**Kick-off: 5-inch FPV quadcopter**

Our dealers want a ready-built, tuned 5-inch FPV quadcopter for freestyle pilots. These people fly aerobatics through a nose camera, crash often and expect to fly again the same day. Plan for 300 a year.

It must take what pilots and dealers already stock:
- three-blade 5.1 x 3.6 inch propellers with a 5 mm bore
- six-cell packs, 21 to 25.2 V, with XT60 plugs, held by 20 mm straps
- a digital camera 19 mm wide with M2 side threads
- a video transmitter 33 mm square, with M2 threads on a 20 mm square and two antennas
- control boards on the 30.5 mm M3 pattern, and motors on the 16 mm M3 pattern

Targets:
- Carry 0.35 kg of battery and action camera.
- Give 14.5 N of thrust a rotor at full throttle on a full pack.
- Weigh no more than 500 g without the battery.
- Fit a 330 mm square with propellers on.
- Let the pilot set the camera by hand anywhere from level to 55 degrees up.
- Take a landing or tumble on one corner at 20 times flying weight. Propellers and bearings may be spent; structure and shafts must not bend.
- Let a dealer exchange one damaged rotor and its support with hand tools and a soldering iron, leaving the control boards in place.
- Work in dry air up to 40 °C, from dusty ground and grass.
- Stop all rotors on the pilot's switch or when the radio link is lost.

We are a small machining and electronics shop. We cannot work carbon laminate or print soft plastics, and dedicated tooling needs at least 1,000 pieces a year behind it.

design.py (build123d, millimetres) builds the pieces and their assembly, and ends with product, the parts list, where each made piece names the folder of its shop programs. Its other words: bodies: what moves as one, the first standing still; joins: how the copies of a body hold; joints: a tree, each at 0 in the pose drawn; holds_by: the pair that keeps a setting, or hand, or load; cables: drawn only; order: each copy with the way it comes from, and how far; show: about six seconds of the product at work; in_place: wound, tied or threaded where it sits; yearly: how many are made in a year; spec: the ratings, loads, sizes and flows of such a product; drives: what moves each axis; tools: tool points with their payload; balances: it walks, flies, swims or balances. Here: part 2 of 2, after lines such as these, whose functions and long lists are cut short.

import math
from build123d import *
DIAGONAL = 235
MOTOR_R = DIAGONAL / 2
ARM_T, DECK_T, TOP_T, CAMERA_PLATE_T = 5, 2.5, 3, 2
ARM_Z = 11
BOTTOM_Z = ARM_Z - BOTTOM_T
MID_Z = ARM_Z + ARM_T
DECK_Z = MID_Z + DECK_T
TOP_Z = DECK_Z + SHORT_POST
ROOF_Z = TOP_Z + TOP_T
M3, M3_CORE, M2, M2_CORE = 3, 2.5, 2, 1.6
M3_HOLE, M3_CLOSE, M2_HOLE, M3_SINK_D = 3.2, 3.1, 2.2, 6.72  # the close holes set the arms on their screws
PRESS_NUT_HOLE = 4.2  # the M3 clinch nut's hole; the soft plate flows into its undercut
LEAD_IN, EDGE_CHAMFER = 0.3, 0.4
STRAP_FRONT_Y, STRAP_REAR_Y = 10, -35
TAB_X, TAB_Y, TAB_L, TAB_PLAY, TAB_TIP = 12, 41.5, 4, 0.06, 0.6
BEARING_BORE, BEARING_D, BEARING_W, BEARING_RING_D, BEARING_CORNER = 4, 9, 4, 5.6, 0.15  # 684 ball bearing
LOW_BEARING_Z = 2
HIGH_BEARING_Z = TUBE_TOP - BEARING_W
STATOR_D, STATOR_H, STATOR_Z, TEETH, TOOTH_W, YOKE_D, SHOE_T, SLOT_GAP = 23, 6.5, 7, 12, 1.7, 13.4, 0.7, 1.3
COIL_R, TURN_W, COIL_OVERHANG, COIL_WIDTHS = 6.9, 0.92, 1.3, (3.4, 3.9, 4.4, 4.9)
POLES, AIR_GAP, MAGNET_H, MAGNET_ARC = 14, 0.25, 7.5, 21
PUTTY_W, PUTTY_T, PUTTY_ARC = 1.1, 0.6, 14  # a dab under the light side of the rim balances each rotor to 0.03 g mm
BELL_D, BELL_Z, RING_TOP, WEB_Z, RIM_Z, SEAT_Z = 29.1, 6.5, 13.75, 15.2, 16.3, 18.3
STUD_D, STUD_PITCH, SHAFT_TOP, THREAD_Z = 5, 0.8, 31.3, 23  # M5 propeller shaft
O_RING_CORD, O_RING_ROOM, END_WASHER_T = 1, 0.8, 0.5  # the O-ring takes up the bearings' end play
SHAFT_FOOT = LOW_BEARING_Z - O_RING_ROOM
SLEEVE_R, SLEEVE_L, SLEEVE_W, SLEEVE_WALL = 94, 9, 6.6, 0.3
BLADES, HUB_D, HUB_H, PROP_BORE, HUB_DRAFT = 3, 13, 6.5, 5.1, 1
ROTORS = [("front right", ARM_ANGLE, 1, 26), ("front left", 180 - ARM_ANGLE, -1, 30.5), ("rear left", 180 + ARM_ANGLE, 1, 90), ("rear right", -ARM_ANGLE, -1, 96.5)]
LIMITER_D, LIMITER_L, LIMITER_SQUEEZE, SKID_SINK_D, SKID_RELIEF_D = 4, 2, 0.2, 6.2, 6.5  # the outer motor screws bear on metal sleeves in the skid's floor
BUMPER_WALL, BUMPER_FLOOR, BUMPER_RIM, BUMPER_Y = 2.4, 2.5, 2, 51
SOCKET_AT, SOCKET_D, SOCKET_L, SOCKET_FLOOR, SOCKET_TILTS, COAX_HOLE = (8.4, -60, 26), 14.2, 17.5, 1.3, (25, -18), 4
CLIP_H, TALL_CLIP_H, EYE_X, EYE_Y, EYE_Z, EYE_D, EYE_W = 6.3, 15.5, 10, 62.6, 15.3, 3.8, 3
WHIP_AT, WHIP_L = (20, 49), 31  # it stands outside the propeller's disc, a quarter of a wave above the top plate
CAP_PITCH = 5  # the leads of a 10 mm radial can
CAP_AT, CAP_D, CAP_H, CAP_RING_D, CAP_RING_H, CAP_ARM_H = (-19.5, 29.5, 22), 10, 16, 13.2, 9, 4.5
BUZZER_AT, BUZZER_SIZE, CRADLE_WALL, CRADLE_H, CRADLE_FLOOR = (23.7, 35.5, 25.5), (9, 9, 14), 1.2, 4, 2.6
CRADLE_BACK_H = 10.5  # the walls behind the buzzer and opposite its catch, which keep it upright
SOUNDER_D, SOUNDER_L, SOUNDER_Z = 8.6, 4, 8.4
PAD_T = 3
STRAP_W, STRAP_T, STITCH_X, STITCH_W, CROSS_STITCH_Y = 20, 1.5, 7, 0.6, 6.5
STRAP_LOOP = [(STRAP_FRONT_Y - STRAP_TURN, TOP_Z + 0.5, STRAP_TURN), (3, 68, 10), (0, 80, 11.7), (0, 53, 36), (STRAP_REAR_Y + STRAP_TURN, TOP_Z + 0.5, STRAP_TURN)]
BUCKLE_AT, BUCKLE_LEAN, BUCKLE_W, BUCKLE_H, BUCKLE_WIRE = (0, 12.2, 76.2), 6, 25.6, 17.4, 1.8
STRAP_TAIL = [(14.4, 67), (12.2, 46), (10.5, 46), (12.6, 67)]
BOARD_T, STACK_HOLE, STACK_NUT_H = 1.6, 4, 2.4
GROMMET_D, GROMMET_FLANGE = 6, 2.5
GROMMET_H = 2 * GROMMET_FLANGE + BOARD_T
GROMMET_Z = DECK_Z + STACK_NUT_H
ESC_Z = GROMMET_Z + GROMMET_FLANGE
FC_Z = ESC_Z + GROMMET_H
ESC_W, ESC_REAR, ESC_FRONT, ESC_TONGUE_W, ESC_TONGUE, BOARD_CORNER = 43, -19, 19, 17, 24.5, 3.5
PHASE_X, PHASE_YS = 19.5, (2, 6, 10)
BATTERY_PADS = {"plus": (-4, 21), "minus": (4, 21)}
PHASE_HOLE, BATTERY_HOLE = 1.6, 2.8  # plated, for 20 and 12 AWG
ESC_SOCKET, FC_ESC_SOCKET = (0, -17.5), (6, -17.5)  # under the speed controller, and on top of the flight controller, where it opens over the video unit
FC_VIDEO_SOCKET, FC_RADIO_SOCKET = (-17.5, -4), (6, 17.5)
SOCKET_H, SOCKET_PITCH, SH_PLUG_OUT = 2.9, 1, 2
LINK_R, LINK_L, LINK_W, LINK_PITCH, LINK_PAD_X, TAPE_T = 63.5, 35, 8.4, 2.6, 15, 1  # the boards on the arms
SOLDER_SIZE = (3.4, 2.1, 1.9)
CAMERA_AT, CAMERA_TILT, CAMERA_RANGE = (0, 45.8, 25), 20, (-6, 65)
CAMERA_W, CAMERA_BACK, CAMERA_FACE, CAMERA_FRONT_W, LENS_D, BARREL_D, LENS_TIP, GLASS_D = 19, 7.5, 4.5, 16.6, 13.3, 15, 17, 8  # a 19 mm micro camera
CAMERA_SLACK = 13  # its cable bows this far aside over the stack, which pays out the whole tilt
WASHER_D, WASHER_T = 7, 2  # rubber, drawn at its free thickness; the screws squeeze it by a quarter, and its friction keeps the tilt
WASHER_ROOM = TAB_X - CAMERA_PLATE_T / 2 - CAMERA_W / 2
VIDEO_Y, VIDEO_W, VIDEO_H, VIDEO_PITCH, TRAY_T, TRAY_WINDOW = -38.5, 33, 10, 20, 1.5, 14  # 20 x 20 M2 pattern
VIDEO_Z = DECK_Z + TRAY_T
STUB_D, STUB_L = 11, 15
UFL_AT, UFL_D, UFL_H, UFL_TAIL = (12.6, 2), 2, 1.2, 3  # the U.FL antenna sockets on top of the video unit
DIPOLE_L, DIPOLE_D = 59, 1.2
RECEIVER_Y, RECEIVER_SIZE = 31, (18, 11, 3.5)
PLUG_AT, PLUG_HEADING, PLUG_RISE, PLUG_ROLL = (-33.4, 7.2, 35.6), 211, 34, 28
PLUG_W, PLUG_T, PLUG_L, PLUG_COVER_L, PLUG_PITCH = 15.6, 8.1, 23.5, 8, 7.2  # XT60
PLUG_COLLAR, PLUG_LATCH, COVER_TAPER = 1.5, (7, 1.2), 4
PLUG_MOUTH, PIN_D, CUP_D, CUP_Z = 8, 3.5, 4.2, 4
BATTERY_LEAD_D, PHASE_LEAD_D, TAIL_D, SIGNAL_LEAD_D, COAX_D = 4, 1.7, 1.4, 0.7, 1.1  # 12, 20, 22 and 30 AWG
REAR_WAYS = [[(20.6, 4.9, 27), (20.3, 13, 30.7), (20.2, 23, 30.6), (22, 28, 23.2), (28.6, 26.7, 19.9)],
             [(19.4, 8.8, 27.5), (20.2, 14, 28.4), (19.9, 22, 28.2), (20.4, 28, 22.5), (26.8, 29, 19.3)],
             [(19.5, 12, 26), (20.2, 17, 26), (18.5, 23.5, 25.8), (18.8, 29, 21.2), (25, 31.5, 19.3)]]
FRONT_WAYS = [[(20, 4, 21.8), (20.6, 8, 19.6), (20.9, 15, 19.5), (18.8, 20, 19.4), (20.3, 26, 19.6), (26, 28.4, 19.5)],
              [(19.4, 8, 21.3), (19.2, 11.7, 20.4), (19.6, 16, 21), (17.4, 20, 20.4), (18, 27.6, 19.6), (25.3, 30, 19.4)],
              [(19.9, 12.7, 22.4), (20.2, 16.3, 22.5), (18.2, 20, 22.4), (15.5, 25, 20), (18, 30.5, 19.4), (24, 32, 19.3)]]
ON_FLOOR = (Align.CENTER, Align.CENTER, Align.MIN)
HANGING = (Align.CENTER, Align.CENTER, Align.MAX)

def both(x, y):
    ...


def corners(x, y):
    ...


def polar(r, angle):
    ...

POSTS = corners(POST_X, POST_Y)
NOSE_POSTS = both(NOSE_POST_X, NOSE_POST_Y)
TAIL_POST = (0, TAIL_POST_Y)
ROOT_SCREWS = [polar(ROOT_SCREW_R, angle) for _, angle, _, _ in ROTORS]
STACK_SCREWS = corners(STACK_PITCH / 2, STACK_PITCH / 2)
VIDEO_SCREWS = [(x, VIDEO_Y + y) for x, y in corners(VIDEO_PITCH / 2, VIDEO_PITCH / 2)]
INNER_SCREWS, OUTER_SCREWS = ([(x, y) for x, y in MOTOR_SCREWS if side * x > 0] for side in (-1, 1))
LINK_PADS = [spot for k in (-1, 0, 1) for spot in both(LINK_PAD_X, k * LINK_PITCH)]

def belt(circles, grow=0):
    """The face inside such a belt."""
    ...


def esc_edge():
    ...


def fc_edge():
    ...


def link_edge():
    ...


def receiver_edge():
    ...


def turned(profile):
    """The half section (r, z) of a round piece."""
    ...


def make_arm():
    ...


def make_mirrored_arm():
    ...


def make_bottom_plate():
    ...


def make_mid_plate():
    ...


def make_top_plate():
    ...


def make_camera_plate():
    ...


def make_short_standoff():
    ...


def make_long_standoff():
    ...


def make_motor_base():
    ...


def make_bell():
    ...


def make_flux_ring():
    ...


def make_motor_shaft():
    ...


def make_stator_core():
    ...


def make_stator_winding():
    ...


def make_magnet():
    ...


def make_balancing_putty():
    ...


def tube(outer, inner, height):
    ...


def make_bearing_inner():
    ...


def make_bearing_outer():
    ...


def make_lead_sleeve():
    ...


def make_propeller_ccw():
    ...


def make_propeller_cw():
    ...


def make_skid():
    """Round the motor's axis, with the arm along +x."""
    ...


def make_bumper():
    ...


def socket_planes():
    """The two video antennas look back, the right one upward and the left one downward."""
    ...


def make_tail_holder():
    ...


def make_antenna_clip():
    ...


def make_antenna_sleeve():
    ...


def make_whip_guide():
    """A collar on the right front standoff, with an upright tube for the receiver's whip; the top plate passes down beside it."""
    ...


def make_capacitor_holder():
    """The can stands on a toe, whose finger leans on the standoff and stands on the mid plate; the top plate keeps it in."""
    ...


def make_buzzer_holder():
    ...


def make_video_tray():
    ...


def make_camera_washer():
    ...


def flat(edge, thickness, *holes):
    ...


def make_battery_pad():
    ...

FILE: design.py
def make_speed_controller():
    return flat(esc_edge(), BOARD_T, (STACK_SCREWS, STACK_HOLE), (BATTERY_PADS.values(), BATTERY_HOLE), ([spot for y in PHASE_YS for spot in corners(PHASE_X, y)], PHASE_HOLE))


def make_flight_controller():
    return flat(fc_edge(), BOARD_T, (STACK_SCREWS, STACK_HOLE))


def make_arm_board():
    return flat(link_edge(), BOARD_T, (LINK_PADS, PHASE_HOLE))


def make_arm_tape():
    return flat(link_edge(), TAPE_T)


def make_receiver_tape():
    return flat(receiver_edge(), TAPE_T)


# ---- Bought units
def make_strap():
    buckle = Pos(BUCKLE_AT[1:]) * Rot(0, 0, BUCKLE_LEAN)
    bars = [buckle * Pos(0, side * (BUCKLE_H - BUCKLE_WIRE) / 2) for side in (1, -1)]
    with BuildPart() as strap:
        with BuildSketch(Plane.YZ):
            add(belt(STRAP_LOOP, STRAP_T / 2))
            add(belt(STRAP_LOOP, -STRAP_T / 2), mode=Mode.SUBTRACT)
            Polygon(*reversed(STRAP_TAIL), align=None)  # the free end, folded back on its hook tape
            with Locations(buckle):
                Rectangle(6 * STRAP_T, BUCKLE_H - BUCKLE_WIRE, mode=Mode.SUBTRACT)
            with Locations(*bars):
                Circle(BUCKLE_WIRE / 2 + STRAP_T)
                Circle(BUCKLE_WIRE / 2, mode=Mode.SUBTRACT)
        extrude(amount=STRAP_W / 2, both=True)
        with BuildPart(mode=Mode.SUBTRACT):  # a seam along each edge, and one across where the buckle is sewn in
            with BuildSketch(Plane.YZ):
                add(belt(STRAP_LOOP, STRAP_T / 2 + 0.1))
                add(belt(STRAP_LOOP, STRAP_T / 2 - 0.4), mode=Mode.SUBTRACT)
            extrude(amount=STRAP_W / 2, both=True)
            with BuildSketch(Plane.XY.offset(ROOF_Z + PAD_T)):
                with Locations((0, CROSS_STITCH_Y)):
                    Rectangle(2 * STITCH_X + STITCH_W, DIAGONAL, align=(Align.CENTER, Align.MAX))
                with Locations((0, CROSS_STITCH_Y - STITCH_W)):
                    Rectangle(2 * STITCH_X - STITCH_W, DIAGONAL, align=(Align.CENTER, Align.MAX), mode=Mode.SUBTRACT)
            extrude(amount=DIAGONAL, mode=Mode.INTERSECT)
    return strap.part


def make_buckle():
    with BuildPart() as buckle:
        with BuildSketch(Plane.XZ):
            RectangleRounded(BUCKLE_W, BUCKLE_H, BUCKLE_WIRE + 0.9)
            RectangleRounded(BUCKLE_W - 2 * BUCKLE_WIRE, BUCKLE_H - 2 * BUCKLE_WIRE, 0.9, mode=Mode.SUBTRACT)
        extrude(amount=BUCKLE_WIRE / 2, both=True)
        fillet(buckle.edges().filter_by(Plane.XZ), BUCKLE_WIRE / 2 - 0.02)
    return buckle.part


def make_camera_case():
    """It looks along +y; the origin is on the tilt axis."""
    with BuildPart() as case:
        with BuildSketch(Plane.XZ.offset(CAMERA_BACK)):
            RectangleRounded(CAMERA_W, CAMERA_W, 2)
        extrude(amount=-(CAMERA_BACK + 2))
        with Locations(Plane.YZ.offset(CAMERA_W / 2), Plane.ZY.offset(CAMERA_W / 2)):
            Cylinder(M2 / 2, 4, align=HANGING, mode=Mode.SUBTRACT)
    return case.part


def make_camera_front():
    with BuildPart() as front:
        with BuildSketch(Plane.XZ.offset(-2)):
            RectangleRounded(CAMERA_FRONT_W, CAMERA_FRONT_W + 1, 1.5)
        extrude(amount=2 - CAMERA_FACE)
        chamfer(front.edges().group_by(Axis.Y)[-1], 0.6)
        with Locations(Plane.ZX.offset(CAMERA_FACE)):
            Cylinder(BARREL_D / 2, 1.5, align=ON_FLOOR)
    return front.part


def make_lens_barrel():
    start, r = CAMERA_FACE + 1.5, LENS_D / 2
    with BuildPart() as barrel:
        revolve(turned([(0, start), (BARREL_D / 2 - 0.3, start), (BARREL_D / 2 - 0.3, start + 2), (r - 0.8, start + 2), (r - 0.8, LENS_TIP - 6), (r, LENS_TIP - 5.2),
                        (r, LENS_TIP - 0.5), (r - 0.5, LENS_TIP), (GLASS_D / 2 + 0.5, LENS_TIP), (GLASS_D / 2, LENS_TIP - 0.8), (GLASS_D / 2, LENS_TIP - 2), (0, LENS_TIP - 2)]), Axis.Z)
        with Locations((0, 0, start + 1)):
            with PolarLocations(BARREL_D / 2 - 0.3, 24):  # the focus lock ring is fluted
                Box(0.6, 0.7, 2, mode=Mode.SUBTRACT)
    return barrel.part


def make_lens_glass():
    with BuildPart() as glass:
        with BuildSketch(Plane.XZ):
            with BuildLine():
                Polyline((0, LENS_TIP - 0.1), (0, LENS_TIP - 2), (GLASS_D / 2, LENS_TIP - 2), (GLASS_D / 2, LENS_TIP - 1))
                RadiusArc((GLASS_D / 2, LENS_TIP - 1), (0, LENS_TIP - 0.1), -9.4)
            make_face()
        revolve(axis=Axis.Z)
    return glass.part


def make_video_unit():
    screw = VIDEO_W / 2 - 2.2
    with BuildPart() as unit:
        with BuildSketch():
            RectangleRounded(VIDEO_W, VIDEO_W, 2.2)
        extrude(amount=VIDEO_H)
        with Locations((0, 0, VIDEO_H)):  # cooling grooves
            with GridLocations(3, 0, 7, 1):
                Box(1.4, VIDEO_W - 9, 2, mode=Mode.SUBTRACT)
        with BuildSketch(Plane.XY.offset(VIDEO_H / 2 - 1)):  # the seam between its two heat sinks
            Rectangle(VIDEO_W + 1, VIDEO_W + 1)
            RectangleRounded(VIDEO_W - 0.8, VIDEO_W - 0.8, 1.8, mode=Mode.SUBTRACT)
        extrude(amount=1, mode=Mode.SUBTRACT)
        with Locations(*[(x, y, VIDEO_H) for x, y in corners(screw, screw)]):  # the case's screws
            Box(4.6, 4.6, 3, mode=Mode.SUBTRACT)
            with Locations((0, 0, -1.5)):
                Cylinder(1.8, 1.2, align=ON_FLOOR)
            Cylinder(0.7, 2, mode=Mode.SUBTRACT)
        with Locations(*corners(VIDEO_PITCH / 2, VIDEO_PITCH / 2)):
            Cylinder(M2 / 2, 5, align=ON_FLOOR, mode=Mode.SUBTRACT)
        with Locations(*[(x, y, VIDEO_H) for x, y in both(*UFL_AT)]):
            Cylinder(UFL_D / 2, UFL_H, align=ON_FLOOR)
    return unit.part


def make_video_antenna():
    r = STUB_D / 2
    with BuildPart() as stub:
        revolve(turned([(0, 0), (r - 1, 0), (r, 1.7), (r, STUB_L - LEAD_IN), (r - LEAD_IN, STUB_L), (r - 1.8, STUB_L), (r - 2.4, STUB_L - 0.3), (0, STUB_L - 0.3)]), Axis.Z)
    return stub.part


def make_antenna_plug():
    """U.FL; its lead leaves toward -y."""
    with BuildPart() as plug:
        Cylinder(UFL_D / 2 + 0.3, UFL_H + 0.7, align=ON_FLOOR)
        with Locations((0, 0, UFL_H)):
            Box(COAX_D + 0.3, UFL_TAIL, COAX_D + 0.2, align=(Align.CENTER, Align.MAX, Align.CENTER))
        Cylinder(UFL_D / 2 - 0.01, UFL_H, align=ON_FLOOR, mode=Mode.SUBTRACT)
    return plug.part


def sh_plug(ways):
    """What stands out of a JST SH socket, toward +x."""
    with BuildPart() as plug:
        Box(SH_PLUG_OUT, (ways + 2) * SOCKET_PITCH, SOCKET_H, align=(Align.MIN, Align.CENTER, Align.CENTER))
        with Locations(*[(0, side * (ways + 2) * SOCKET_PITCH / 2) for side in (1, -1)]):  # a fingernail goes behind its ears
            Box(SH_PLUG_OUT, SOCKET_PITCH, SOCKET_H, mode=Mode.SUBTRACT)
    return plug.part


def make_solder_joint():
    with BuildPart() as joint:
        Box(*SOLDER_SIZE, align=ON_FLOOR)
        fillet(joint.edges() - joint.edges().group_by(Axis.Z)[0], SOLDER_SIZE[1] / 2 - 0.1)
    return joint.part


def make_dipole():
    with BuildPart() as dipole:
        Cylinder(DIPOLE_D / 2, DIPOLE_L, rotation=(0, 90, 0))
        with BuildPart() as knot:
            Box(9.5, 4, 2.6)
            fillet(knot.edges(), 1.1)
        with Locations((0, -3, 0)):
            Cylinder(1.1, 4, rotation=(90, 0, 0))
    return dipole.part


def make_receiver():
    with BuildPart() as receiver:
        Box(*RECEIVER_SIZE, align=ON_FLOOR)
        fillet(receiver.edges().filter_by(Axis.X), 0.8)
    return receiver.part


def make_buzzer():
    with BuildPart() as buzzer:
        with BuildSketch():
            RectangleRounded(*BUZZER_SIZE[:2], 2)
        extrude(amount=BUZZER_SIZE[2])
        chamfer(buzzer.edges().group_by(Axis.Z)[0], 0.4)
    return buzzer.part


def make_buzzer_sounder():
    with BuildPart() as sounder:
        Cylinder(SOUNDER_D / 2, SOUNDER_L, align=ON_FLOOR)
        chamfer(sounder.edges().group_by(Axis.Z)[-1], 0.5)
        with Locations((0, 0, SOUNDER_L)):
            Hole(0.8, 1)
    return sounder.part


def make_capacitor():
    with BuildPart() as can:
        Cylinder(CAP_D / 2, CAP_H, align=ON_FLOOR)
        fillet(can.edges().filter_by(GeomType.CIRCLE), 0.6)
        with Locations((0, 0, 2.2)):  # the bead that holds its bung
            Torus(CAP_D / 2 + 0.3, 0.7, mode=Mode.SUBTRACT)
        with Locations((0, 0, CAP_H)):  # the sleeve's edge, and the vent's cross
            Cylinder(CAP_D / 2 - 1.2, 0.3, mode=Mode.SUBTRACT)
            with PolarLocations(0, 2, angular_range=180):
                Box(CAP_D - 3.5, 0.4, 0.8, mode=Mode.SUBTRACT)
    return can.part


def plug_section(shrink):
    """XT60: a rectangle with two corners cut off at the minus pole."""
    x, y, cut = PLUG_W / 2 - shrink, PLUG_T / 2 - shrink, 2.6 - 0.6 * shrink
    with BuildSketch() as section:
        Polygon((-x, -y), (x - cut, -y), (x, cut - y), (x, y - cut), (x - cut, y), (-x, y), align=None)
        fillet(section.vertices(), 0.5)
    return section.sketch


def plug_latches():
    """The two pointed tabs of the housing's collar, which hold the cover."""
    width, length = PLUG_LATCH
    with BuildPart() as tabs:
        with BuildSketch(Plane.XZ):
            with Locations((0, PLUG_COVER_L)):
                Polygon((-width / 2, 0), (-1, -length), (1, -length), (width / 2, 0), align=None)
        extrude(amount=PLUG_T / 2 + 0.4, both=True)
        Box(PLUG_W, PLUG_T - 1.6, PLUG_L, mode=Mode.SUBTRACT)
    return tabs.part


def make_plug_housing():
    with BuildPart() as housing:
        extrude(Pos(0, 0, PLUG_COVER_L) * plug_section(-0.4), PLUG_COLLAR)
        extrude(Pos(0, 0, PLUG_COVER_L) * plug_section(0), PLUG_L - PLUG_COVER_L)
        add(plug_latches())
        extrude(Pos(0, 0, PLUG_L) * plug_section(0.8), -PLUG_MOUTH, mode=Mode.SUBTRACT)
        with Locations((0, 0, PLUG_COVER_L + PLUG_COLLAR + 2.5)):  # a sunk panel on each face
            with Locations(*[(-0.8, side * PLUG_T / 2) for side in (1, -1)]):
                Box(PLUG_W - 4.6, 0.4, 3, mode=Mode.SUBTRACT)
            with Locations(*both(PLUG_W / 2, 0)):
                Box(0.4, 2.2, 3, mode=Mode.SUBTRACT)
        with Locations(*both(PLUG_PITCH / 2, 0)):
            add(make_plug_pin(), mode=Mode.SUBTRACT)
    return housing.part


def make_plug_cover():
    with BuildPart() as cover:
        with BuildSketch(Plane.XY.offset(PLUG_COVER_L)):
            RectangleRounded(PLUG_W, PLUG_T, 2)
        extrude(amount=-PLUG_COVER_L, taper=COVER_TAPER)
        add(plug_latches(), mode=Mode.SUBTRACT)
        with Locations(*[(side * (PLUG_W / 2 - (PLUG_COVER_L - z) * math.tan(math.radians(COVER_TAPER))), 0, z) for side in (1, -1) for z in (1.6, 3.2, 4.8, 6.4)]):  # finger grooves
            Box(0.6, PLUG_T, 0.6, mode=Mode.SUBTRACT)
        with Locations(*both(PLUG_PITCH / 2, 0)):
            Hole(CUP_D / 2 + 0.2)
    return cover.part


def make_plug_pin():
    """Moulded in by its waist; the lead is soldered into its cup."""
    floor, tip, cup, r = PLUG_L - PLUG_MOUTH, PLUG_L - 1, CUP_D / 2, PIN_D / 2
    with BuildPart() as pin:
        revolve(turned([(0, CUP_Z), (cup, CUP_Z), (cup, PLUG_COVER_L + 2), (r - 0.4, PLUG_COVER_L + 2), (r - 0.4, floor - 2), (r, floor - 2), (r, tip), (0, tip)]), Axis.Z)
        fillet(pin.edges().group_by(Axis.Z)[-1], 0.7)
        with Locations((0, 0, tip)):
            Hole(0.8, 5)
            Box(0.4, 4, 8, mode=Mode.SUBTRACT)
    return pin.part


# ---- Standard parts
def make_grommet():
    r, neck = GROMMET_D / 2, STACK_HOLE / 2
    with BuildPart() as grommet:
        revolve(turned([(1.5, 0), (r, 0), (r, GROMMET_FLANGE), (neck, GROMMET_FLANGE), (neck, GROMMET_FLANGE + BOARD_T), (r, GROMMET_FLANGE + BOARD_T), (r, GROMMET_H), (1.5, GROMMET_H)]), Axis.Z)
    return grommet.part


def button_screw(length):
    """ISO 7380 M3."""
    with BuildPart() as screw:
        with BuildSketch(Plane.XZ):
            with BuildLine():
                Polyline((1.3, 1.65), (0, 1.65), (0, -length), (1.15, -length), (1.5, 0.35 - length), (1.5, 0), (2.85, 0), (2.85, 0.25))
                RadiusArc((2.85, 0.25), (1.3, 1.65), -3)
            make_face()
        revolve(axis=Axis.Z)
        with BuildSketch(Plane.XY.offset(1.65)):
            RegularPolygon(1, 6, major_radius=False)
        extrude(amount=-1.1, mode=Mode.SUBTRACT)
    return screw.part


def sunk_screw(length):
    """ISO 10642 M3."""
    with BuildPart() as screw:
        revolve(turned([(0, -length), (1.2, -length), (1.5, 0.3 - length), (1.5, 1.5 - M3_SINK_D / 2), (M3_SINK_D / 2, 0), (0, 0)]), Axis.Z)
        with BuildSketch():
            RegularPolygon(1, 6, major_radius=False)
        extrude(amount=-1.2, mode=Mode.SUBTRACT)
    return screw.part


def pan_screw(length):
    """ISO 7045 M2."""
    with BuildPart() as screw:
        revolve(turned([(0, -length), (0.75, -length), (1, 0.25 - length), (1, 0), (2, 0), (2, 0.7), (1.2, 1.6), (0, 1.6)]), Axis.Z)
        with Locations((0, 0, 1.6), Pos(0, 0, 1.6) * Rot(0, 0, 90)):
            Box(2, 0.5, 1.8, mode=Mode.SUBTRACT)
    return screw.part


def make_stack_nut():
    with BuildPart() as nut:
        with BuildSketch():
            RegularPolygon(5.5 / 2, 6, major_radius=False)
        extrude(amount=STACK_NUT_H)
        Hole(M3 / 2)
    return nut.part


def make_top_nut():
    """ISO 10511 M3: its nylon ring holds it on the soft grommets."""
    with BuildPart() as nut:
        with BuildSketch():
            RegularPolygon(5.5 / 2, 6, major_radius=False)
        extrude(amount=STACK_NUT_H)
        revolve(turned([(0, 0), (2.6, 0), (2.6, 3.6), (2.2, 4), (0, 4)]), Axis.Z)
        Hole(M3 / 2)
    return nut.part


def make_o_ring():
    with BuildPart() as ring:
        Torus((BEARING_BORE + O_RING_CORD) / 2, O_RING_CORD / 2)
    return ring.part


def make_press_nut():
    with BuildPart() as nut:
        revolve(turned([(1.5, -0.9), (PRESS_NUT_HOLE / 2, -0.9), (PRESS_NUT_HOLE / 2, 0), (3.15, 0), (3.15, 1.5), (1.5, 1.5)]), Axis.Z)
    return nut.part


def make_propeller_nut():
    """M5 flanged lock nut, 8 across flats."""
    with BuildPart() as nut:
        with BuildSketch():
            RegularPolygon(8 / 2, 6, major_radius=False)
        extrude(amount=4.4)
        revolve(turned([(0, 0), (5, 0), (5, 3.7), (3.9, 4.4), (0, 4.4)]), Axis.Z, mode=Mode.INTERSECT)
        revolve(turned([(0, 0), (5.5, 0), (5.5, 0.7), (3.9, 1.5), (3.9, 5.1), (3.3, 5.7), (0, 5.7)]), Axis.Z)
        Hole(STUD_D / 2)
    return nut.part


# ---- Places
ARMS = [Rot(0, 0, angle) for _, angle, _, _ in ROTORS]
MOTORS = [arm * Pos(MOTOR_R, 0, MID_Z) for arm in ARMS]
SPINNERS = [Pos(motor.position) * Rot(0, 0, rotor[3]) for motor, rotor in zip(MOTORS, ROTORS)]
UNDER = Rot(180, 0, 0)
CAMERA = Pos(CAMERA_AT) * Rot(CAMERA_TILT, 0, 0)
LENS = CAMERA * Rot(-90, 0, 0)
SIDEWAYS = [Pos(CAMERA_AT) * Rot(0, side * 90, 0) for side in (1, -1)]
UFL_SOCKETS = [(x, VIDEO_Y + y, VIDEO_Z + VIDEO_H) for x, y in both(*UFL_AT)]
UNDER_ESC, ON_FC = ESC_Z - SOCKET_H / 2, FC_Z + BOARD_T + SOCKET_H / 2
PLUG = Pos(PLUG_AT) * Rot(0, 0, PLUG_HEADING) * Rot(0, 90 - PLUG_RISE, 0) * Rot(0, 0, -90 - PLUG_ROLL)

if __name__ == "__main__":
    arm, skid, base, core, winding, bell, ring, magnet = make_arm(), make_skid(), make_motor_base(), make_stator_core(), make_stator_winding(), make_bell(), make_flux_ring(), make_magnet()
    shaft, inner, outer, ccw, cw, prop_nut = make_motor_shaft(), make_bearing_inner(), make_bearing_outer(), make_propeller_ccw(), make_propeller_cw(), make_propeller_nut()
    short_post, long_post, side_plate, washer, grommet = make_short_standoff(), make_long_standoff(), make_camera_plate(), make_camera_washer(), make_grommet()
    link, tape, sleeve, stub, pin, press_nut = make_arm_board(), make_arm_tape(), make_lead_sleeve(), make_video_antenna(), make_plug_pin(), make_press_nut()
    m3x8, m3x10, m3x12, m3x16, sunk8, sunk22 = *map(button_screw, (8, 10, 12, 16)), *map(sunk_screw, (8, 22))
    m2x4, m2x6, m2x8, nut, lock_nut = *map(pan_screw, (4, 6, 8)), make_stack_nut(), make_top_nut()
    o_ring, end_washer, limiter, putty = make_o_ring(), tube(6, 2.7, END_WASHER_T), tube(LIMITER_D, M3_CLOSE, LIMITER_L), make_balancing_putty()
    mirrored_arm, solder, antenna_plug, harness_plug = make_mirrored_arm(), make_solder_joint(), make_antenna_plug(), sh_plug(8)
    assembly = Compound(children=[
        Pos(0, 0, MID_Z) * make_mid_plate(),  # Mid plate-1
        Pos(0, 0, BOTTOM_Z) * make_bottom_plate(),  # Bottom plate-1
        Pos(0, 0, TOP_Z) * make_top_plate(),  # Top plate-1
        *[place * Pos(0, 0, ARM_Z) * arm for place in ARMS[::2]],  # Arm
        *[place * Pos(0, 0, ARM_Z) * mirrored_arm for place in ARMS[1::2]],  # Mirrored arm
        *[Plane.YZ.offset(x - CAMERA_PLATE_T / 2).location * side_plate for x in (TAB_X, -TAB_X)],  # Camera plate
        *[Pos(x, y, DECK_Z) * short_post for x, y in (*POSTS, TAIL_POST)],  # Short standoff
        *[Pos(x, y, ARM_Z) * long_post for x, y in NOSE_POSTS],  # Long standoff
        *[Pos(x, y, DECK_Z) * press_nut for x, y in ROOT_SCREWS],  # Press nut
        *[Pos(x, y, BOTTOM_Z) * UNDER * m3x12 for x, y in ROOT_SCREWS],  # Root screw
        *[Pos(x, y, BOTTOM_Z) * UNDER * m3x16 for x, y in POSTS],  # Arm screw
        *[Pos(x, y, BOTTOM_Z - BUMPER_FLOOR) * UNDER * m3x10 for x, y in NOSE_POSTS],  # Bumper screw
        Pos(*TAIL_POST, MID_Z) * UNDER * m3x8,  # Tail screw-1
        *[Pos(x, y, ROOF_Z) * m3x8 for x, y in (*POSTS[:2], *NOSE_POSTS)],  # Gold screw
        *[Pos(x, y, ROOF_Z) * sunk8 for x, y in (*POSTS[2:], TAIL_POST)],  # Deck screw
        *[place * Pos(MOTOR_R, 0, 0) * skid for place in ARMS],  # Skid
        *[place * base for place in MOTORS],  # Motor base
        *[place * Pos(x, y, -ARM_T) * UNDER * m3x8 for place in MOTORS for x, y in INNER_SCREWS],  # Motor screw
        *[place * Pos(x, y, -ARM_T - LIMITER_L) * limiter for place in MOTORS for x, y in OUTER_SCREWS],  # Skid sleeve
        *[place * Pos(x, y, -ARM_T - LIMITER_L) * UNDER * m3x10 for place in MOTORS for x, y in OUTER_SCREWS],  # Skid screw
        *[place * core for place in MOTORS],  # Stator core
        *[place * winding for place in MOTORS],  # Stator winding
        *[place * Pos(0, 0, z) * outer for place in MOTORS for z in (LOW_BEARING_Z, HIGH_BEARING_Z)],  # Bearing outer ring
        *[place * Pos(0, 0, z) * inner for place in MOTORS for z in (LOW_BEARING_Z, HIGH_BEARING_Z)],  # Bearing inner ring
        *[place * bell for place in SPINNERS],  # Bell
        *[place * ring for place in SPINNERS],  # Flux ring
        *[place * Rot(0, 0, k * 360 / POLES) * magnet for place in SPINNERS for k in range(POLES)],  # Magnet
        *[place * shaft for place in SPINNERS],  # Motor shaft
        *[place * putty for place in SPINNERS],  # Balancing putty
        *[place * Pos(0, 0, SHAFT_FOOT + O_RING_ROOM / 2) * o_ring for place in SPINNERS],  # O-ring
        *[place * Pos(0, 0, SHAFT_FOOT) * UNDER * end_washer for place in SPINNERS],  # Shaft washer
        *[place * Pos(0, 0, SHAFT_FOOT - END_WASHER_T) * UNDER * m2x4 for place in SPINNERS],  # Shaft screw
        *[place * Pos(0, 0, SEAT_Z) * ccw for place in SPINNERS[::2]],  # Propeller CCW
        *[place * Pos(0, 0, SEAT_Z) * cw for place in SPINNERS[1::2]],  # Propeller CW
        *[place * Pos(0, 0, SEAT_Z + HUB_H) * prop_nut for place in SPINNERS],  # Propeller nut
        *[place * Pos(SLEEVE_R, 0, MID_Z) * sleeve for place in ARMS],  # Lead sleeve
        *[place * Pos(LINK_R, 0, MID_Z) * tape for place in ARMS],  # Arm tape
        *[place * Pos(LINK_R, 0, MID_Z + TAPE_T) * link for place in ARMS],  # Arm board
        *[place * Pos(LINK_R + x, y, MID_Z + TAPE_T + BOARD_T) * solder for place in ARMS for x, y in LINK_PADS],  # Solder joint
        *[Pos(x, y, MID_Z) * UNDER * sunk22 for x, y in STACK_SCREWS],  # Stack screw
        *[Pos(x, y, DECK_Z) * Rot(0, 0, 45 * x * y / abs(x * y) + 30) * nut for x, y in STACK_SCREWS],  # Stack nut

        *[Pos(x, y, GROMMET_Z + k * GROMMET_H) * grommet for k in range(2) for x, y in STACK_SCREWS],  # Grommet
        *[Pos(x, y, GROMMET_Z + 2 * GROMMET_H) * lock_nut for x, y in STACK_SCREWS],  # Top nut
        Pos(0, 0, ESC_Z) * make_speed_controller(),  # Speed controller-1
        Pos(0, 0, FC_Z) * make_flight_controller(),  # Flight controller-1
        *[Pos(x, y, z) * Rot(0, 0, -90) * harness_plug for (x, y), z in ((ESC_SOCKET, UNDER_ESC), (FC_ESC_SOCKET, ON_FC))],  # Harness plug
        Pos(*FC_VIDEO_SOCKET, ON_FC) * Rot(0, 0, 180) * sh_plug(4),  # Video plug-1
        Pos(*FC_RADIO_SOCKET, ON_FC) * Rot(0, 0, 90) * sh_plug(7),  # Radio plug-1
        Pos(0, VIDEO_Y, DECK_Z) * make_video_tray(),  # Video tray-1
        Pos(0, VIDEO_Y, VIDEO_Z) * make_video_unit(),  # Video unit-1
        *[Pos(x, y, MID_Z) * UNDER * m2x8 for x, y in VIDEO_SCREWS],  # Video screw
        Location() * make_tail_holder(),  # Tail holder-1
        *[plane.offset(SOCKET_FLOOR).location * stub for plane in socket_planes()],  # Video antenna
        *[Pos(spot) * antenna_plug for spot in UFL_SOCKETS],  # Antenna plug
        CAMERA * make_camera_case(),  # Camera case-1
        CAMERA * make_camera_front(),  # Camera front-1
        LENS * make_lens_barrel(),  # Lens barrel-1
        LENS * make_lens_glass(),  # Lens glass-1
        *[place * Pos(0, 0, (CAMERA_W + WASHER_ROOM - WASHER_T) / 2) * washer for place in SIDEWAYS],  # Camera washer
        *[place * Pos(0, 0, TAB_X + CAMERA_PLATE_T / 2) * m2x6 for place in SIDEWAYS],  # Camera screw
        Location() * make_bumper(),  # Bumper-1
        Location() * make_antenna_clip(),  # Antenna clip-1
        Location() * make_antenna_sleeve(),  # Antenna sleeve-1
        Location() * make_whip_guide(),  # Whip guide-1
        Pos(0, EYE_Y, EYE_Z) * make_dipole(),  # T antenna-1
        Pos(0, RECEIVER_Y, ARM_Z) * make_receiver_tape(),  # Receiver tape-1
        Pos(0, RECEIVER_Y, ARM_Z + TAPE_T) * make_receiver(),  # Receiver-1
        Location() * make_buzzer_holder(),  # Buzzer holder-1
        Pos(BUZZER_AT) * make_buzzer(),  # Buzzer-1
        Pos(BUZZER_AT) * Pos(0, BUZZER_SIZE[1] / 2, SOUNDER_Z) * Rot(-90, 0, 0) * make_buzzer_sounder(),  # Buzzer sounder-1
        Location() * make_capacitor_holder(),  # Capacitor holder-1
        Pos(CAP_AT) * make_capacitor(),  # Capacitor-1
        PLUG * make_plug_housing(),  # Plug housing-1
        PLUG * make_plug_cover(),  # Plug cover-1
        *[PLUG * Pos(x, y) * pin for x, y in both(PLUG_PITCH / 2, 0)],  # Plug pin
        Pos(0, 0, ROOF_Z) * make_battery_pad(),  # Battery pad-1
        Location() * make_strap(),  # Strap-1
        Pos(BUCKLE_AT) * Rot(BUCKLE_LEAN, 0, 0) * make_buckle(),  # Buckle-1
    ])


# ---- Wiring
SILICONE = {"red": "#c8201c rubber", "black": "black rubber", "white": "#e8e8e4 rubber", "yellow": "#e6c020 rubber", "blue": "#3c8cd0 rubber"}


def lead(d, finish, *way, end_on="frame"):
    """A cable that leaves the first point, rounds the corners between and runs into the last."""
    way = [Vector(p) for p in way]
    spots = [way[0], *((a + b) / 2 for a, b in zip(way[1:-2], way[2:-1])), way[-1]]
    headings = [(b - a).normalized() for a, b in zip(way, way[1:])]
    through = [["frame", [round(v, 2) for v in spot], [round(v, 3) for v in heading]] for spot, heading in zip(spots, headings + headings)]
    through[-1][0] = end_on
    return {"d": d, "finish": finish, "through": through}


def on(place, x, y, z):
    return tuple((place * Pos(x, y, z)).position)


def pins(count, middle):
    return [middle + (k - (count - 1) / 2) * SOCKET_PITCH for k in range(count)]


def phase_leads():
    """From the speed controller to each arm board: over the board's corners at the rear, under them at the front."""
    r = PHASE_LEAD_D / 2
    link_pads = [on(ARMS[0], LINK_R - LINK_PAD_X, k * LINK_PITCH, MID_Z + TAPE_T + BOARD_T + r) for k in (-1, 0, 1)]
    return [lead(PHASE_LEAD_D, "black rubber", *[(side * u, end * v, w) for u, v, w in [(PHASE_X, y, z), *way, pad]])
            for end, z, ways in ((-1, ESC_Z + BOARD_T + r, REAR_WAYS), (1, ESC_Z - r, FRONT_WAYS)) for side in (1, -1) for y, way, pad in zip(PHASE_YS, ways, link_pads)]


def motor_leads():
    """From each arm board through the sleeve and the base's scallop to the winding."""
    r = PHASE_LEAD_D / 2
    high, low = MID_Z + TAPE_T + BOARD_T + r, MID_Z + SLEEVE_WALL + r + 0.05
    return [lead(PHASE_LEAD_D, "black rubber", *[on(arm, *p) for p in [
        (LINK_R + LINK_PAD_X, k * LINK_PITCH, high), (LINK_R + LINK_PAD_X + 6, k * LINK_PITCH, high), (SLEEVE_R - 4, k * 1.8, low), (SLEEVE_R + 5, k * 1.8, low),
        (SLEEVE_R + 12, k * 1.8, low), (MOTOR_R - 8.4, k * 1.8, MID_Z + STATOR_Z - COIL_OVERHANG)]]) for arm in ARMS for k in (-1, 0, 1)]


def battery_leads():
    z, (cap_x, cap_y, cap_z), (u, v) = ESC_Z + BOARD_T + BATTERY_LEAD_D / 2, CAP_AT, polar(CAP_PITCH / 2, 75)
    (plus_x, pad_y), (minus_x, _), low = BATTERY_PADS["plus"], BATTERY_PADS["minus"], ESC_Z + BOARD_T + TAIL_D / 2
    return [lead(BATTERY_LEAD_D, SILICONE["red"], on(PLUG, -PLUG_PITCH / 2, 0, CUP_Z), on(PLUG, -PLUG_PITCH / 2, 0, -3), (-25.5, 15.5, z), (-13.5, 22.5, z), (plus_x, pad_y, z)),
            lead(BATTERY_LEAD_D, "black rubber", on(PLUG, PLUG_PITCH / 2, 0, CUP_Z), (-29.9, 12.7, 33.2), (-14.2, 22, 31), (-3, 23.7, 31.3), (minus_x, pad_y, z)),
            # the capacitor's insulated tails come up over the tongue's edge, and are soldered from above with the two leads
            lead(TAIL_D, SILICONE["red"], (cap_x - u, cap_y - v, cap_z), (cap_x - u + 5.1, cap_y - v + 2.1, cap_z - 1.7), (-10.7, cap_y + 2, cap_z + 2.3), (plus_x, cap_y - 2.1, low), (plus_x, ESC_TONGUE - 1.2, low)),
            lead(TAIL_D, "black rubber", (cap_x + u, cap_y + v, cap_z), (cap_x + u + 3, cap_y + v - 0.5, cap_z - 1.2), (-9, cap_y + 1.5, cap_z - 1), (minus_x - 0.5, cap_y + 2, low), (minus_x, ESC_TONGUE - 1.2, low))]


def signal_leads():
    d, leads, top, bend = SIGNAL_LEAD_D, [], ON_FC, 3 * SIGNAL_LEAD_D
    y, shift = ESC_SOCKET[1] - SH_PLUG_OUT, FC_ESC_SOCKET[0] - ESC_SOCKET[0]
    over = VIDEO_Z + VIDEO_H + bend
    for x, colour in zip(pins(8, ESC_SOCKET[0]), ("red", "black", "white", "white", "white", "white", "yellow", "blue")):  # its slack lies in a loop on the video unit
        leads.append(lead(d, SILICONE[colour], (x, y, UNDER_ESC), (x, y - bend, UNDER_ESC), (x, y - bend, UNDER_ESC + 2 * bend), (x, y - bend, over - 2 * bend), (x + shift / 6, y - bend, over),
                          (x + shift / 3, y - 3 * bend, over), (x + shift / 2, y - 5 * bend, over), (x + 2 * shift / 3, y - 5 * bend, over + 2 * bend), (x + 5 * shift / 6, y - 3 * bend, over + 2 * bend),
                          (x + shift, y - bend, top), (x + shift, y, top)))
    x = FC_VIDEO_SOCKET[0] - SH_PLUG_OUT
    for k, (y, colour) in enumerate(zip(pins(4, FC_VIDEO_SOCKET[1]), ("red", "black", "white", "blue"))):
        out, z = x - 1.3, top + 0.8 * k
        leads.append(lead(d, SILICONE[colour], (x, y, top), (x - bend - 0.3 - 0.8 * k, y, top), (x - bend - 0.3 - 0.8 * k, y - 5 - 1.6 * k, top), (out, -17, z), (out + 0.6, -27, z), (out, -32 - k, z - 2.5),
                          (out + 0.6, -39 - k, VIDEO_Z + 7.5), (-VIDEO_W / 2, -39.5 - k, VIDEO_Z + 7.5)))
    y, xs = FC_RADIO_SOCKET[1] + SH_PLUG_OUT, pins(7, FC_RADIO_SOCKET[0])
    for x, colour in zip(xs, ("red", "black", "yellow", "white")):
        leads.append(lead(d, SILICONE[colour], (x, y, top), (x, RECEIVER_Y + 1.5, top), (x, RECEIVER_Y + 1.5, ARM_Z + TAPE_T + RECEIVER_SIZE[2])))
    high = BUZZER_AT[2] + CRADLE_BACK_H + 1.2
    for k, (x, colour) in enumerate(zip(xs[4:], ("red", "black", "yellow"))):  # behind the camera plate, and over the cradle's wall
        end = BUZZER_AT[1] - 0.8 * (k + 1)
        leads.append(lead(d, SILICONE[colour], (x, y, top), (x, y + 7 - 0.4 * k, top), (x + 7.5, end - 1.5, high), (BUZZER_AT[0] - BUZZER_SIZE[0] / 2, end, high)))
    return leads


def antenna_leads():
    """From each tail antenna up between holder and video unit, and with a bow of slack to its plug."""
    leads, rise = [], VIDEO_Y - VIDEO_W / 2 - 1.2
    for plane, (x, y, z) in zip(socket_planes(), UFL_SOCKETS):
        foot = plane.origin.X
        turn = on(plane.location, 0, 0, (rise - plane.origin.Y) / plane.z_dir.Y)
        leads.append(lead(COAX_D, "black rubber", on(plane.location, 0, 0, SOCKET_FLOOR), turn, (foot, rise + 0.5, z + 5), (foot, rise + 9, z + 5.5), (x, y - UFL_TAIL - 4, z + UFL_H), (x, y - UFL_TAIL, z + UFL_H)))
    return leads


def coaxial_leads():
    high, aside = TOP_Z - STRAP_T - 1.3, -6
    receiver_z = ARM_Z + TAPE_T + RECEIVER_SIZE[2] / 2
    return [lead(1.6, "black rubber", (aside, VIDEO_Y + 6, VIDEO_Z + VIDEO_H), (aside, VIDEO_Y + 12, high), (aside, -18, high), (CAMERA_SLACK, -6, high), (CAMERA_SLACK, 6, high),
                 (-1, 18, high), (-1, 27.7, high), (0, 31.3, 27.2), on(CAMERA, 0, -CAMERA_BACK, 6), end_on="camera"),
            lead(COAX_D, "black rubber", (0, EYE_Y - 5, EYE_Z), (0, EYE_Y - 7.5, EYE_Z), (0, EYE_Y - 13, ARM_Z + 0.7), (0, RECEIVER_Y + 9, ARM_Z + 0.8), (0, RECEIVER_Y + RECEIVER_SIZE[1] / 2, receiver_z - 0.6)),
            lead(1, "black rubber", (RECEIVER_SIZE[0] / 2, RECEIVER_Y, receiver_z), (14.6, RECEIVER_Y, receiver_z), (14.6, RECEIVER_Y + 4, 25), (15.7, 41.5, 26), (*WHIP_AT, 28), (*WHIP_AT, 40),
                 (*WHIP_AT, ROOF_Z + WHIP_L))]


# ---- The product
def copies(name, count, first=1):
    return [f"{name}-{first + k}" for k in range(count)]


def put(names, way=(0, 0, 1), travel=45):
    return {"put": [names] if isinstance(names, str) else names, "from": [round(v, 3) for v in way], "travel": travel}


def propeller(n):
    return f"Propeller {'CCW' if n % 2 else 'CW'}-{(n + 1) // 2}"


def arm_copy(n):
    return f"{'Arm' if n % 2 else 'Mirrored arm'}-{(n + 1) // 2}"


def two(name, n):
    return copies(name, 2, 2 * n - 1)


def magnets(n):
    return copies("Magnet", POLES, POLES * (n - 1) + 1)


def bearing(n):
    return [f"Bearing outer ring-{n}", f"Bearing inner ring-{n}"]


def motor_steps(n):
    """The north poles go into every second pocket, then the south poles. The rotor is then spun on a balancing machine, and puttied to grade G6.3."""
    rotor = [put(f"Bell-{n}"), put(f"Flux ring-{n}", BELOW), put(magnets(n)[::2], BELOW), put(magnets(n)[1::2], BELOW), put(f"Motor shaft-{n}", BELOW),
             {"put": [f"Balancing putty-{n}"], "path": [[*polar(-PUTTY_W, ROTORS[n - 1][3]), 0], [0, 0, -20]]}]
    return [{"group": f"rotor {n}", "steps": rotor},
            {"group": f"motor {n}", "steps": [put(f"Motor base-{n}"), put(bearing(2 * n - 1), BELOW), put(bearing(2 * n)), put([f"Stator core-{n}", f"Stator winding-{n}"]),
                                              put(f"@rotor {n}"), put(f"O-ring-{n}", BELOW), put(f"Shaft washer-{n}", BELOW), put(f"Shaft screw-{n}", BELOW)]},
            put(f"@motor {n}"), put(two("Motor screw", n), BELOW),
            {"group": f"skid {n}", "steps": [put(f"Skid-{n}"), put(two("Skid sleeve", n))]},
            put(f"@skid {n}", BELOW), put(two("Skid screw", n), BELOW)]


def made(folder, material, finish):
    return {"folder": folder, "material": material, "finish": finish}


def unit(name, material, finish, grams, **more):
    return {"bought": name, "material": material, "finish": finish, "grams": grams, **more}


def tapped(d, pitch, start, end):
    return {"male": False, "d": d, "pitch": pitch, "from": list(start), "to": list(end)}


BELOW, FOUR = (0, 0, -1), range(1, 5)
PLATE = ("aluminium 7075-T6", "#2b2b2d anodised")
PRINT = ("PA12", "#e9e8e2 plastic")
BLACK_ANODISED, BLACK_STEEL, SMOKE = "black anodised", "blackened steel", "clear #6e5a4c plastic"
STATOR = "wound brushless motor stator 2306.5, 12 teeth, 1985 KV, 25.2 V 35 A"
CAMERA_UNIT = "digital FPV camera 19 mm, MIPI, 3.3 V 1 W"
BUZZER_UNIT = "lost-model buzzer 5 V 0.3 W, sleeved"
PLUG_UNIT = "XT60H battery plug, male, 60 A"
STRAP_UNIT = "battery strap 20 x 240 with steel buckle"
PLUG_PIECES = ["Plug housing-1", "Plug cover-1", "Plug pin-1", "Plug pin-2"]
CAMERA_PIECES = ["Camera case-1", "Camera front-1", "Lens barrel-1", "Lens glass-1"]

product = {
    "name": "5-inch FPV freestyle quadcopter",
    "yearly": 300,
    "pieces": {
        "Mid plate": made("mid_plate", "aluminium 6061-T6", PLATE[1]),
        "Bottom plate": made("bottom_plate", *PLATE),
        "Top plate": made("top_plate", *PLATE),
        "Arm": made("arm", *PLATE),
        "Mirrored arm": made("mirrored_arm", *PLATE),
        "Camera plate": made("camera_plate", *PLATE),
        "Short standoff": made("short_standoff", "aluminium 6061-T6", BLACK_ANODISED),
        "Long standoff": made("long_standoff", "aluminium 6061-T6", BLACK_ANODISED),
        "Motor base": made("motor_base", "aluminium 7075-T6", BLACK_ANODISED),
        "Bell": made("bell", "aluminium 7075-T6", "#3a3a3c anodised"),
        "Flux ring": made("flux_ring", "mild steel S235", "nickel"),
        "Motor shaft": {**made("motor_shaft", "alloy steel 42CrMo4", "nickel"),
                        "threads": [{"male": True, "d": STUD_D, "pitch": STUD_PITCH, "from": [0, 0, THREAD_Z], "to": [0, 0, SHAFT_TOP]}]},
        "Skid": made("skid", "TPU", PRINT[1]),
        **{name: made(name.lower().replace(" ", "_"), *PRINT) for name in (
            "Bumper", "Tail holder", "Antenna clip", "Antenna sleeve", "Whip guide", "Capacitor holder", "Buzzer holder", "Video tray")},
        "Camera washer": made("camera_washer", "rubber", "black rubber"),
        "Battery pad": made("battery_pad", "rubber", "#47474a rubber"),
        "Arm tape": made("arm_tape", "foam", "black foam"),
        "Receiver tape": made("receiver_tape", "foam", "black foam"),
        "Speed controller": made("speed_controller", "FR4", "black plastic"),
        "Flight controller": made("flight_controller", "FR4", "blue plastic"),
        "Arm board": made("arm_board", "FR4", "black plastic"),
        "Stator core": unit(STATOR, "electrical steel", "#3d4a44 paint", 7.5),
        "Stator winding": unit(STATOR, "copper", "copper", 6.5),
        "Magnet": unit("arc magnet N52H 7.5 x 4.4 x 0.8", "neodymium", "nickel", 0.2),
        "Balancing putty": unit("two-part epoxy balancing putty", "epoxy", "#2f62b8 plastic", 0.004),
        **{f"Propeller {hand}": unit(f"propeller 5.1 x 3.6 inch, three blades, 5 mm bore, {hand}", "PC", SMOKE, 3.8) for hand in ("CCW", "CW")},
        "Bearing outer ring": {"bought": "BEARING 684"},
        "Bearing inner ring": {"bought": "BEARING 684"},
        "O-ring": {"bought": "ORING 4x1"},
        "Shaft washer": {"bought": "ISO7089 M2.5"},
        "Shaft screw": {"bought": "ISO7045 M2x4"},
        "Propeller nut": unit("flanged nylon-insert lock nut M5, low", "steel", "zinc steel", 1.6, threads=[tapped(STUD_D, STUD_PITCH, (0, 0, 0), (0, 0, 5.7))]),
        "Lead sleeve": unit("heat-shrink sleeve 6 x 9", "polyolefin", "black plastic", 0.05),
        "Press nut": {"bought": "CLINCH M3"},
        "Root screw": {"bought": "ISO7380 M3x12", "finish": BLACK_STEEL},
        "Arm screw": {"bought": "ISO7380 M3x16", "finish": BLACK_STEEL},
        "Bumper screw": {"bought": "ISO7380 M3x10", "finish": BLACK_STEEL},
        "Tail screw": {"bought": "ISO7380 M3x8", "finish": BLACK_STEEL},
        "Gold screw": {"bought": "ISO7380 M3x8", "finish": "gold"},
        "Deck screw": {"bought": "ISO10642 M3x8", "finish": BLACK_STEEL},
        "Motor screw": {"bought": "ISO7380 M3x8", "finish": BLACK_STEEL},
        "Skid screw": {"bought": "ISO7380 M3x10", "finish": BLACK_STEEL},
        "Skid sleeve": unit("hardened steel compression limiter for M3, 4 x 3.1 x 2", "steel", "zinc steel", 0.08),
        "Stack screw": {"bought": "ISO10642 M3x22", "finish": BLACK_STEEL},
        "Stack nut": {"bought": "ISO4032 M3"},
        "Top nut": {"bought": "ISO10511 M3"},
        "Video screw": {"bought": "ISO7045 M2x8", "finish": BLACK_STEEL},
        "Camera screw": {"bought": "ISO7045 M2x6"},
        "Grommet": unit("stack damper grommet M3, for a 4 mm hole", "silicone", SILICONE["yellow"], 0.12),
        "Video unit": unit("digital video transmitter 5.8 GHz, 6 to 25.2 V 6 W", "aluminium", "#77726e anodised", 16,
                           threads=[tapped(M2, 0.4, (x, y, 0), (x, y, 5)) for x, y in corners(VIDEO_PITCH / 2, VIDEO_PITCH / 2)]),
        "Video antenna": unit("stubby antenna 5.8 GHz, 11 x 15, on a 30 mm lead", "ABS", "#222224 plastic", 1.5),
        "Antenna plug": unit("U.FL plug, crimped on its lead", "brass", "gold", 0.03),
        **{name: unit(f"JST SH plug, {ways} ways, crimped on its wires", "PA6", "#e8e8e4 plastic", 0.01 * ways) for name, ways in (("Harness plug", 8), ("Video plug", 4), ("Radio plug", 7))},
        "Solder joint": unit("solder wire SAC305", "tin", "silver", 0.04),
        "Camera case": unit(CAMERA_UNIT, "aluminium", BLACK_ANODISED, 3.5, threads=[tapped(M2, 0.4, (side * CAMERA_W / 2, 0, 0), (side * (CAMERA_W / 2 - 4), 0, 0)) for side in (1, -1)]),
        "Camera front": unit(CAMERA_UNIT, "aluminium", "#8a8182 anodised", 1.2),
        "Lens barrel": unit(CAMERA_UNIT, "aluminium", BLACK_ANODISED, 1.8),
        "Lens glass": unit(CAMERA_UNIT, "glass", "#1c3140 plastic", 0.5),
        "T antenna": unit("T dipole antenna 2.4 GHz", "copper in plastic", "black plastic", 1),
        "Receiver": unit("radio control receiver 2.4 GHz, 4 to 6 V 0.5 W, sleeved", "FR4", "black plastic", 1.2),
        "Buzzer": unit(BUZZER_UNIT, "plastic", "#ddd6d0 plastic", 1.8),
        "Buzzer sounder": unit(BUZZER_UNIT, "plastic", "#3b3d42 plastic", 0.9),
        "Capacitor": unit("electrolytic capacitor 470 uF 35 V, low ESR, 10 x 16, with 30 mm silicone tails", "aluminium", "#1d2c44 plastic", 2),
        "Plug housing": unit(PLUG_UNIT, "PA6", "#f6c10e plastic", 1.5),
        "Plug cover": unit(PLUG_UNIT, "PA6", "#353536 plastic", 0.8),
        "Plug pin": unit(PLUG_UNIT, "brass", "gold", 1.1),
        "Strap": unit(STRAP_UNIT, "fabric", "black fabric", 5),
        "Buckle": unit(STRAP_UNIT, "steel", "gold", 2.2),
    },
    "bodies": {
        "frame": ["Mid plate-1"],
        **{f"{ROTORS[n - 1][0]} rotor": [*(f"{name}-{n}" for name in ("Bell", "Flux ring", "Motor shaft", "Balancing putty", "O-ring", "Shaft washer", "Shaft screw", "Propeller nut")), propeller(n), *magnets(n),
                                         *two("Bearing inner ring", n)] for n in FOUR},
        "camera": [*CAMERA_PIECES, *copies("Camera screw", 2)],
    },
    # Besides these, the other screws into metal get threadlocker too, and the shaft's hub, the flux ring and the outer rings retaining compound
    "joins": [
        *[[f"Press nut-{n}", "Mid plate-1", "press"] for n in FOUR],
        *[join for n in FOUR for join in (
            [f"Stator core-{n}", f"Motor base-{n}", "glue"], [f"Flux ring-{n}", f"Bell-{n}", "press"], [f"Motor shaft-{n}", f"Bell-{n}", "press"], [f"Balancing putty-{n}", f"Bell-{n}", "glue"],
            *([magnet, f"Flux ring-{n}", "glue"] for magnet in magnets(n)),
            *([f"Bearing outer ring-{k}", f"Motor base-{n}", "press"] for k in (2 * n - 1, 2 * n)),
            *([sleeve, f"Skid-{n}", "press"] for sleeve in two("Skid sleeve", n)),
            [f"Arm tape-{n}", arm_copy(n), "glue"], [f"Arm board-{n}", f"Arm tape-{n}", "glue"],
            *([joint, f"Arm board-{n}", "solder"] for joint in copies("Solder joint", 6, 6 * n - 5)))],
        *[[f"Antenna plug-{n}", "Video unit-1", "press"] for n in (1, 2)],
        *[[f"Camera screw-{n}", "Camera case-1", "glue"] for n in (1, 2)],  # threadlocker of medium strength, so that they turn with the camera
        *[[f"Video antenna-{n}", "Tail holder-1", "snap"] for n in (1, 2)], ["Tail holder-1", "Short standoff-5", "press"],
        ["Antenna sleeve-1", "Long standoff-1", "press"], ["Antenna clip-1", "Long standoff-2", "press"], ["Whip guide-1", "Long standoff-1", "press"],
        ["T antenna-1", "Antenna sleeve-1", "press"], ["T antenna-1", "Antenna clip-1", "press"],  # the wire's soft jacket takes the grip
        ["Buzzer holder-1", "Short standoff-1", "press"], ["Buzzer-1", "Buzzer holder-1", "snap"],
        ["Capacitor holder-1", "Short standoff-2", "press"],
        ["Receiver tape-1", "Bottom plate-1", "glue"], ["Receiver-1", "Receiver tape-1", "glue"], ["Battery pad-1", "Top plate-1", "glue"],
        ["Strap-1", "Top plate-1", "tie"],  # threaded through two slots and closed by its hook tape
    ],
    "joints": [
        *[{"name": name, "type": "hinge", "on": "frame", "moves": f"{name} rotor", "at": list(place.position), "axis": [0, 0, sense]} for (name, _, sense, _), place in zip(ROTORS, MOTORS)],
        {"name": "camera tilt", "type": "hinge", "on": "frame", "moves": "camera", "at": list(CAMERA_AT), "axis": [1, 0, 0],
         "range": [angle - CAMERA_TILT for angle in CAMERA_RANGE], "holds_by": ["Camera washer-1", "Camera case-1"]},
    ],
    # 4.8 mN m an ampere: 20 A for good, 35 A in bursts; 30,000 rpm under the propeller's load
    "drives": [{"joint": ROTORS[n - 1][0], "by": [f"Stator core-{n}", magnets(n)[0]], "rated": 0.096, "peak": 0.168, "speed": 180000} for n in FOUR],
    "tools": [{"on": "Battery pad-1", "at": [0, (STRAP_FRONT_Y + STRAP_REAR_Y) / 2, ROOF_Z + PAD_T], "payload_kg": 0.35}],  # battery and action camera
    "balances": True,
    # Rails
    #   Battery, 6 cells, 21 to 25.2 V: XT60 plug, two 12 AWG leads, pads of the speed controller; the capacitor hangs on the same pads.
    #     The motors' amperes are phase currents; the battery gives them times the bridges' duty. Rated torque turns a propeller at 22,500 rpm, which takes
    #     some 13 V, so four motors at 20 A draw 50 A at the plug, and hovering takes 6 A. Full throttle draws up to 120 A, for seconds: the pack holds 1.3 Ah.
    #     There is no fuse: the flight controller reads the shunt and the voltage, holds the mean of 10 seconds to the plug's 60 A and warns of a low pack.
    #     The speed controller senses its own temperature and throttles the motors back above a threshold set by test, but never below what the loaded craft needs to hover and steer.
    #   10 V and 3.3 V, 0.3 A, made on the speed controller: its gate drivers and processors.
    #   9 V, 1 A at its socket, made on the flight controller: the video unit, which feeds the camera.
    #   5 V, 1 A, made on the flight controller: the buzzer. From it or from USB, each through a diode, 4.5 V: the receiver, and 3.3 V 0.3 A for processor, gyroscope and log memory.
    # Loads and inputs
    #   Each motor, 35 A peak: three half bridges of the speed controller, three 20 AWG leads, the arm board, three more leads. No encoder or brake: the controller senses the idle phase, and brakes by the bridges.
    #   Flight controller: eight-wire harness (battery, ground, four motor signals, current, telemetry).
    #   Video unit: four wires (9 V, ground, serial both ways); a screened cable to the camera; a coaxial lead with a U.FL plug from each tail antenna.
    #   Receiver: four wires (4.5 V, ground, serial both ways); coaxial leads to the T antenna and the whip. Buzzer: three wires (5 V, ground, switch).
    #   Stop: the radio's arm switch and the failsafe stop all four motor signals; the plug is the only isolator.
    "cables": [*battery_leads(), *phase_leads(), *motor_leads(), *signal_leads(), *antenna_leads(), *coaxial_leads()],
    "order": [
        # The bottom plate lies in a nest that holds the four arm screws up through it; they pilot the arms and the deck
        put("Bottom plate-1"), put(copies("Arm screw", 4), BELOW),
        *[put(arm_copy(n)) for n in FOUR],
        {"group": "deck", "steps": [
            put("Mid plate-1"), put(copies("Press nut", 4)), put(copies("Stack screw", 4), BELOW), put(copies("Stack nut", 4)), put("Short standoff-5"), put("Tail screw-1", BELOW)]},
        put("@deck"), put(copies("Short standoff", 4)), put(copies("Root screw", 4), BELOW),
        put("Bumper-1", BELOW), put(copies("Long standoff", 2)), put(copies("Bumper screw", 2), BELOW),
        *[step for n in FOUR for step in motor_steps(n)],
        put(copies("Lead sleeve", 4)),  # they come shrunk on the motors' leads
        put(copies("Arm tape", 4)), put(copies("Arm board", 4)), put(copies("Solder joint", 24)),
        {"group": "speed controller", "steps": [put("Speed controller-1"), put(copies("Grommet", 4)), put("Harness plug-1", (0, -1, 0))]},
        put("@speed controller"),
        # The battery leads and the capacitor are soldered now, while the pads lie open from above
        put("Capacitor holder-1"), put("Capacitor-1"), put(PLUG_PIECES, on(Rot(PLUG.orientation), 0, 0, 1)),
        {"group": "flight controller", "steps": [put("Flight controller-1"), put(copies("Grommet", 4, 5))]},
        put("@flight controller"), put(copies("Top nut", 4)),
        put("Video tray-1"), put("Video unit-1"), put(copies("Video screw", 4), BELOW),
        put("Harness plug-2", (0, -1, 0), 10), put("Video plug-1", (-1, 0, 0), 10), put("Radio plug-1", (0, 1, 0), 10),
        put("Receiver tape-1"), put("Receiver-1"),
        {"group": "T antenna", "steps": [put("T antenna-1"), put("Antenna sleeve-1", (1, 0, 0)), put("Antenna clip-1", (-1, 0, 0))]},
        put("@T antenna"),
        {"group": "camera", "steps": [put(CAMERA_PIECES), *[put(f"{name}-{n}", (side, 0, 0)) for name in ("Camera washer", "Camera plate", "Camera screw") for n, side in ((1, 1), (2, -1))]]},
        put("@camera"), put("Whip guide-1"),
        put("Buzzer holder-1"), put(["Buzzer-1", "Buzzer sounder-1"]),
        {"group": "tail", "steps": [put("Tail holder-1"), *[put(f"Video antenna-{k + 1}", plane.z_dir) for k, plane in enumerate(socket_planes())]]},
        put("@tail"), put(copies("Antenna plug", 2)),
        put("Top plate-1"), put(copies("Gold screw", 4)), put(copies("Deck screw", 3)), put("Battery pad-1"),
        put("Buckle-1"), {"put": ["Strap-1"], "in_place": "threaded"},  # the buckle comes sewn on the strap
        put([propeller(n) for n in FOUR]), put(copies("Propeller nut", 4)),
    ],
    "show": [
        {"move": {"camera tilt": 25}, "seconds": 1},
        {"move": {name: 360 for name, _, _, _ in ROTORS}, "seconds": 1.2, "steady": True},
        {"move": {name: 2160 for name, _, _, _ in ROTORS}, "seconds": 2.2, "steady": True},
        {"move": {**{name: 3600 + 360 * sense for name, _, sense, _ in ROTORS}, "camera tilt": 0}, "seconds": 1.6, "steady": True},
    ],
    "spec": {
        "grams": 380,
        "volts": 25.2,
        "loads": [{"on": f"Motor base-{n}", "newtons": 14.5, "way": [0, 0, 1], "at": list(MOTORS[n - 1].position)} for n in FOUR],  # full thrust
    },
}
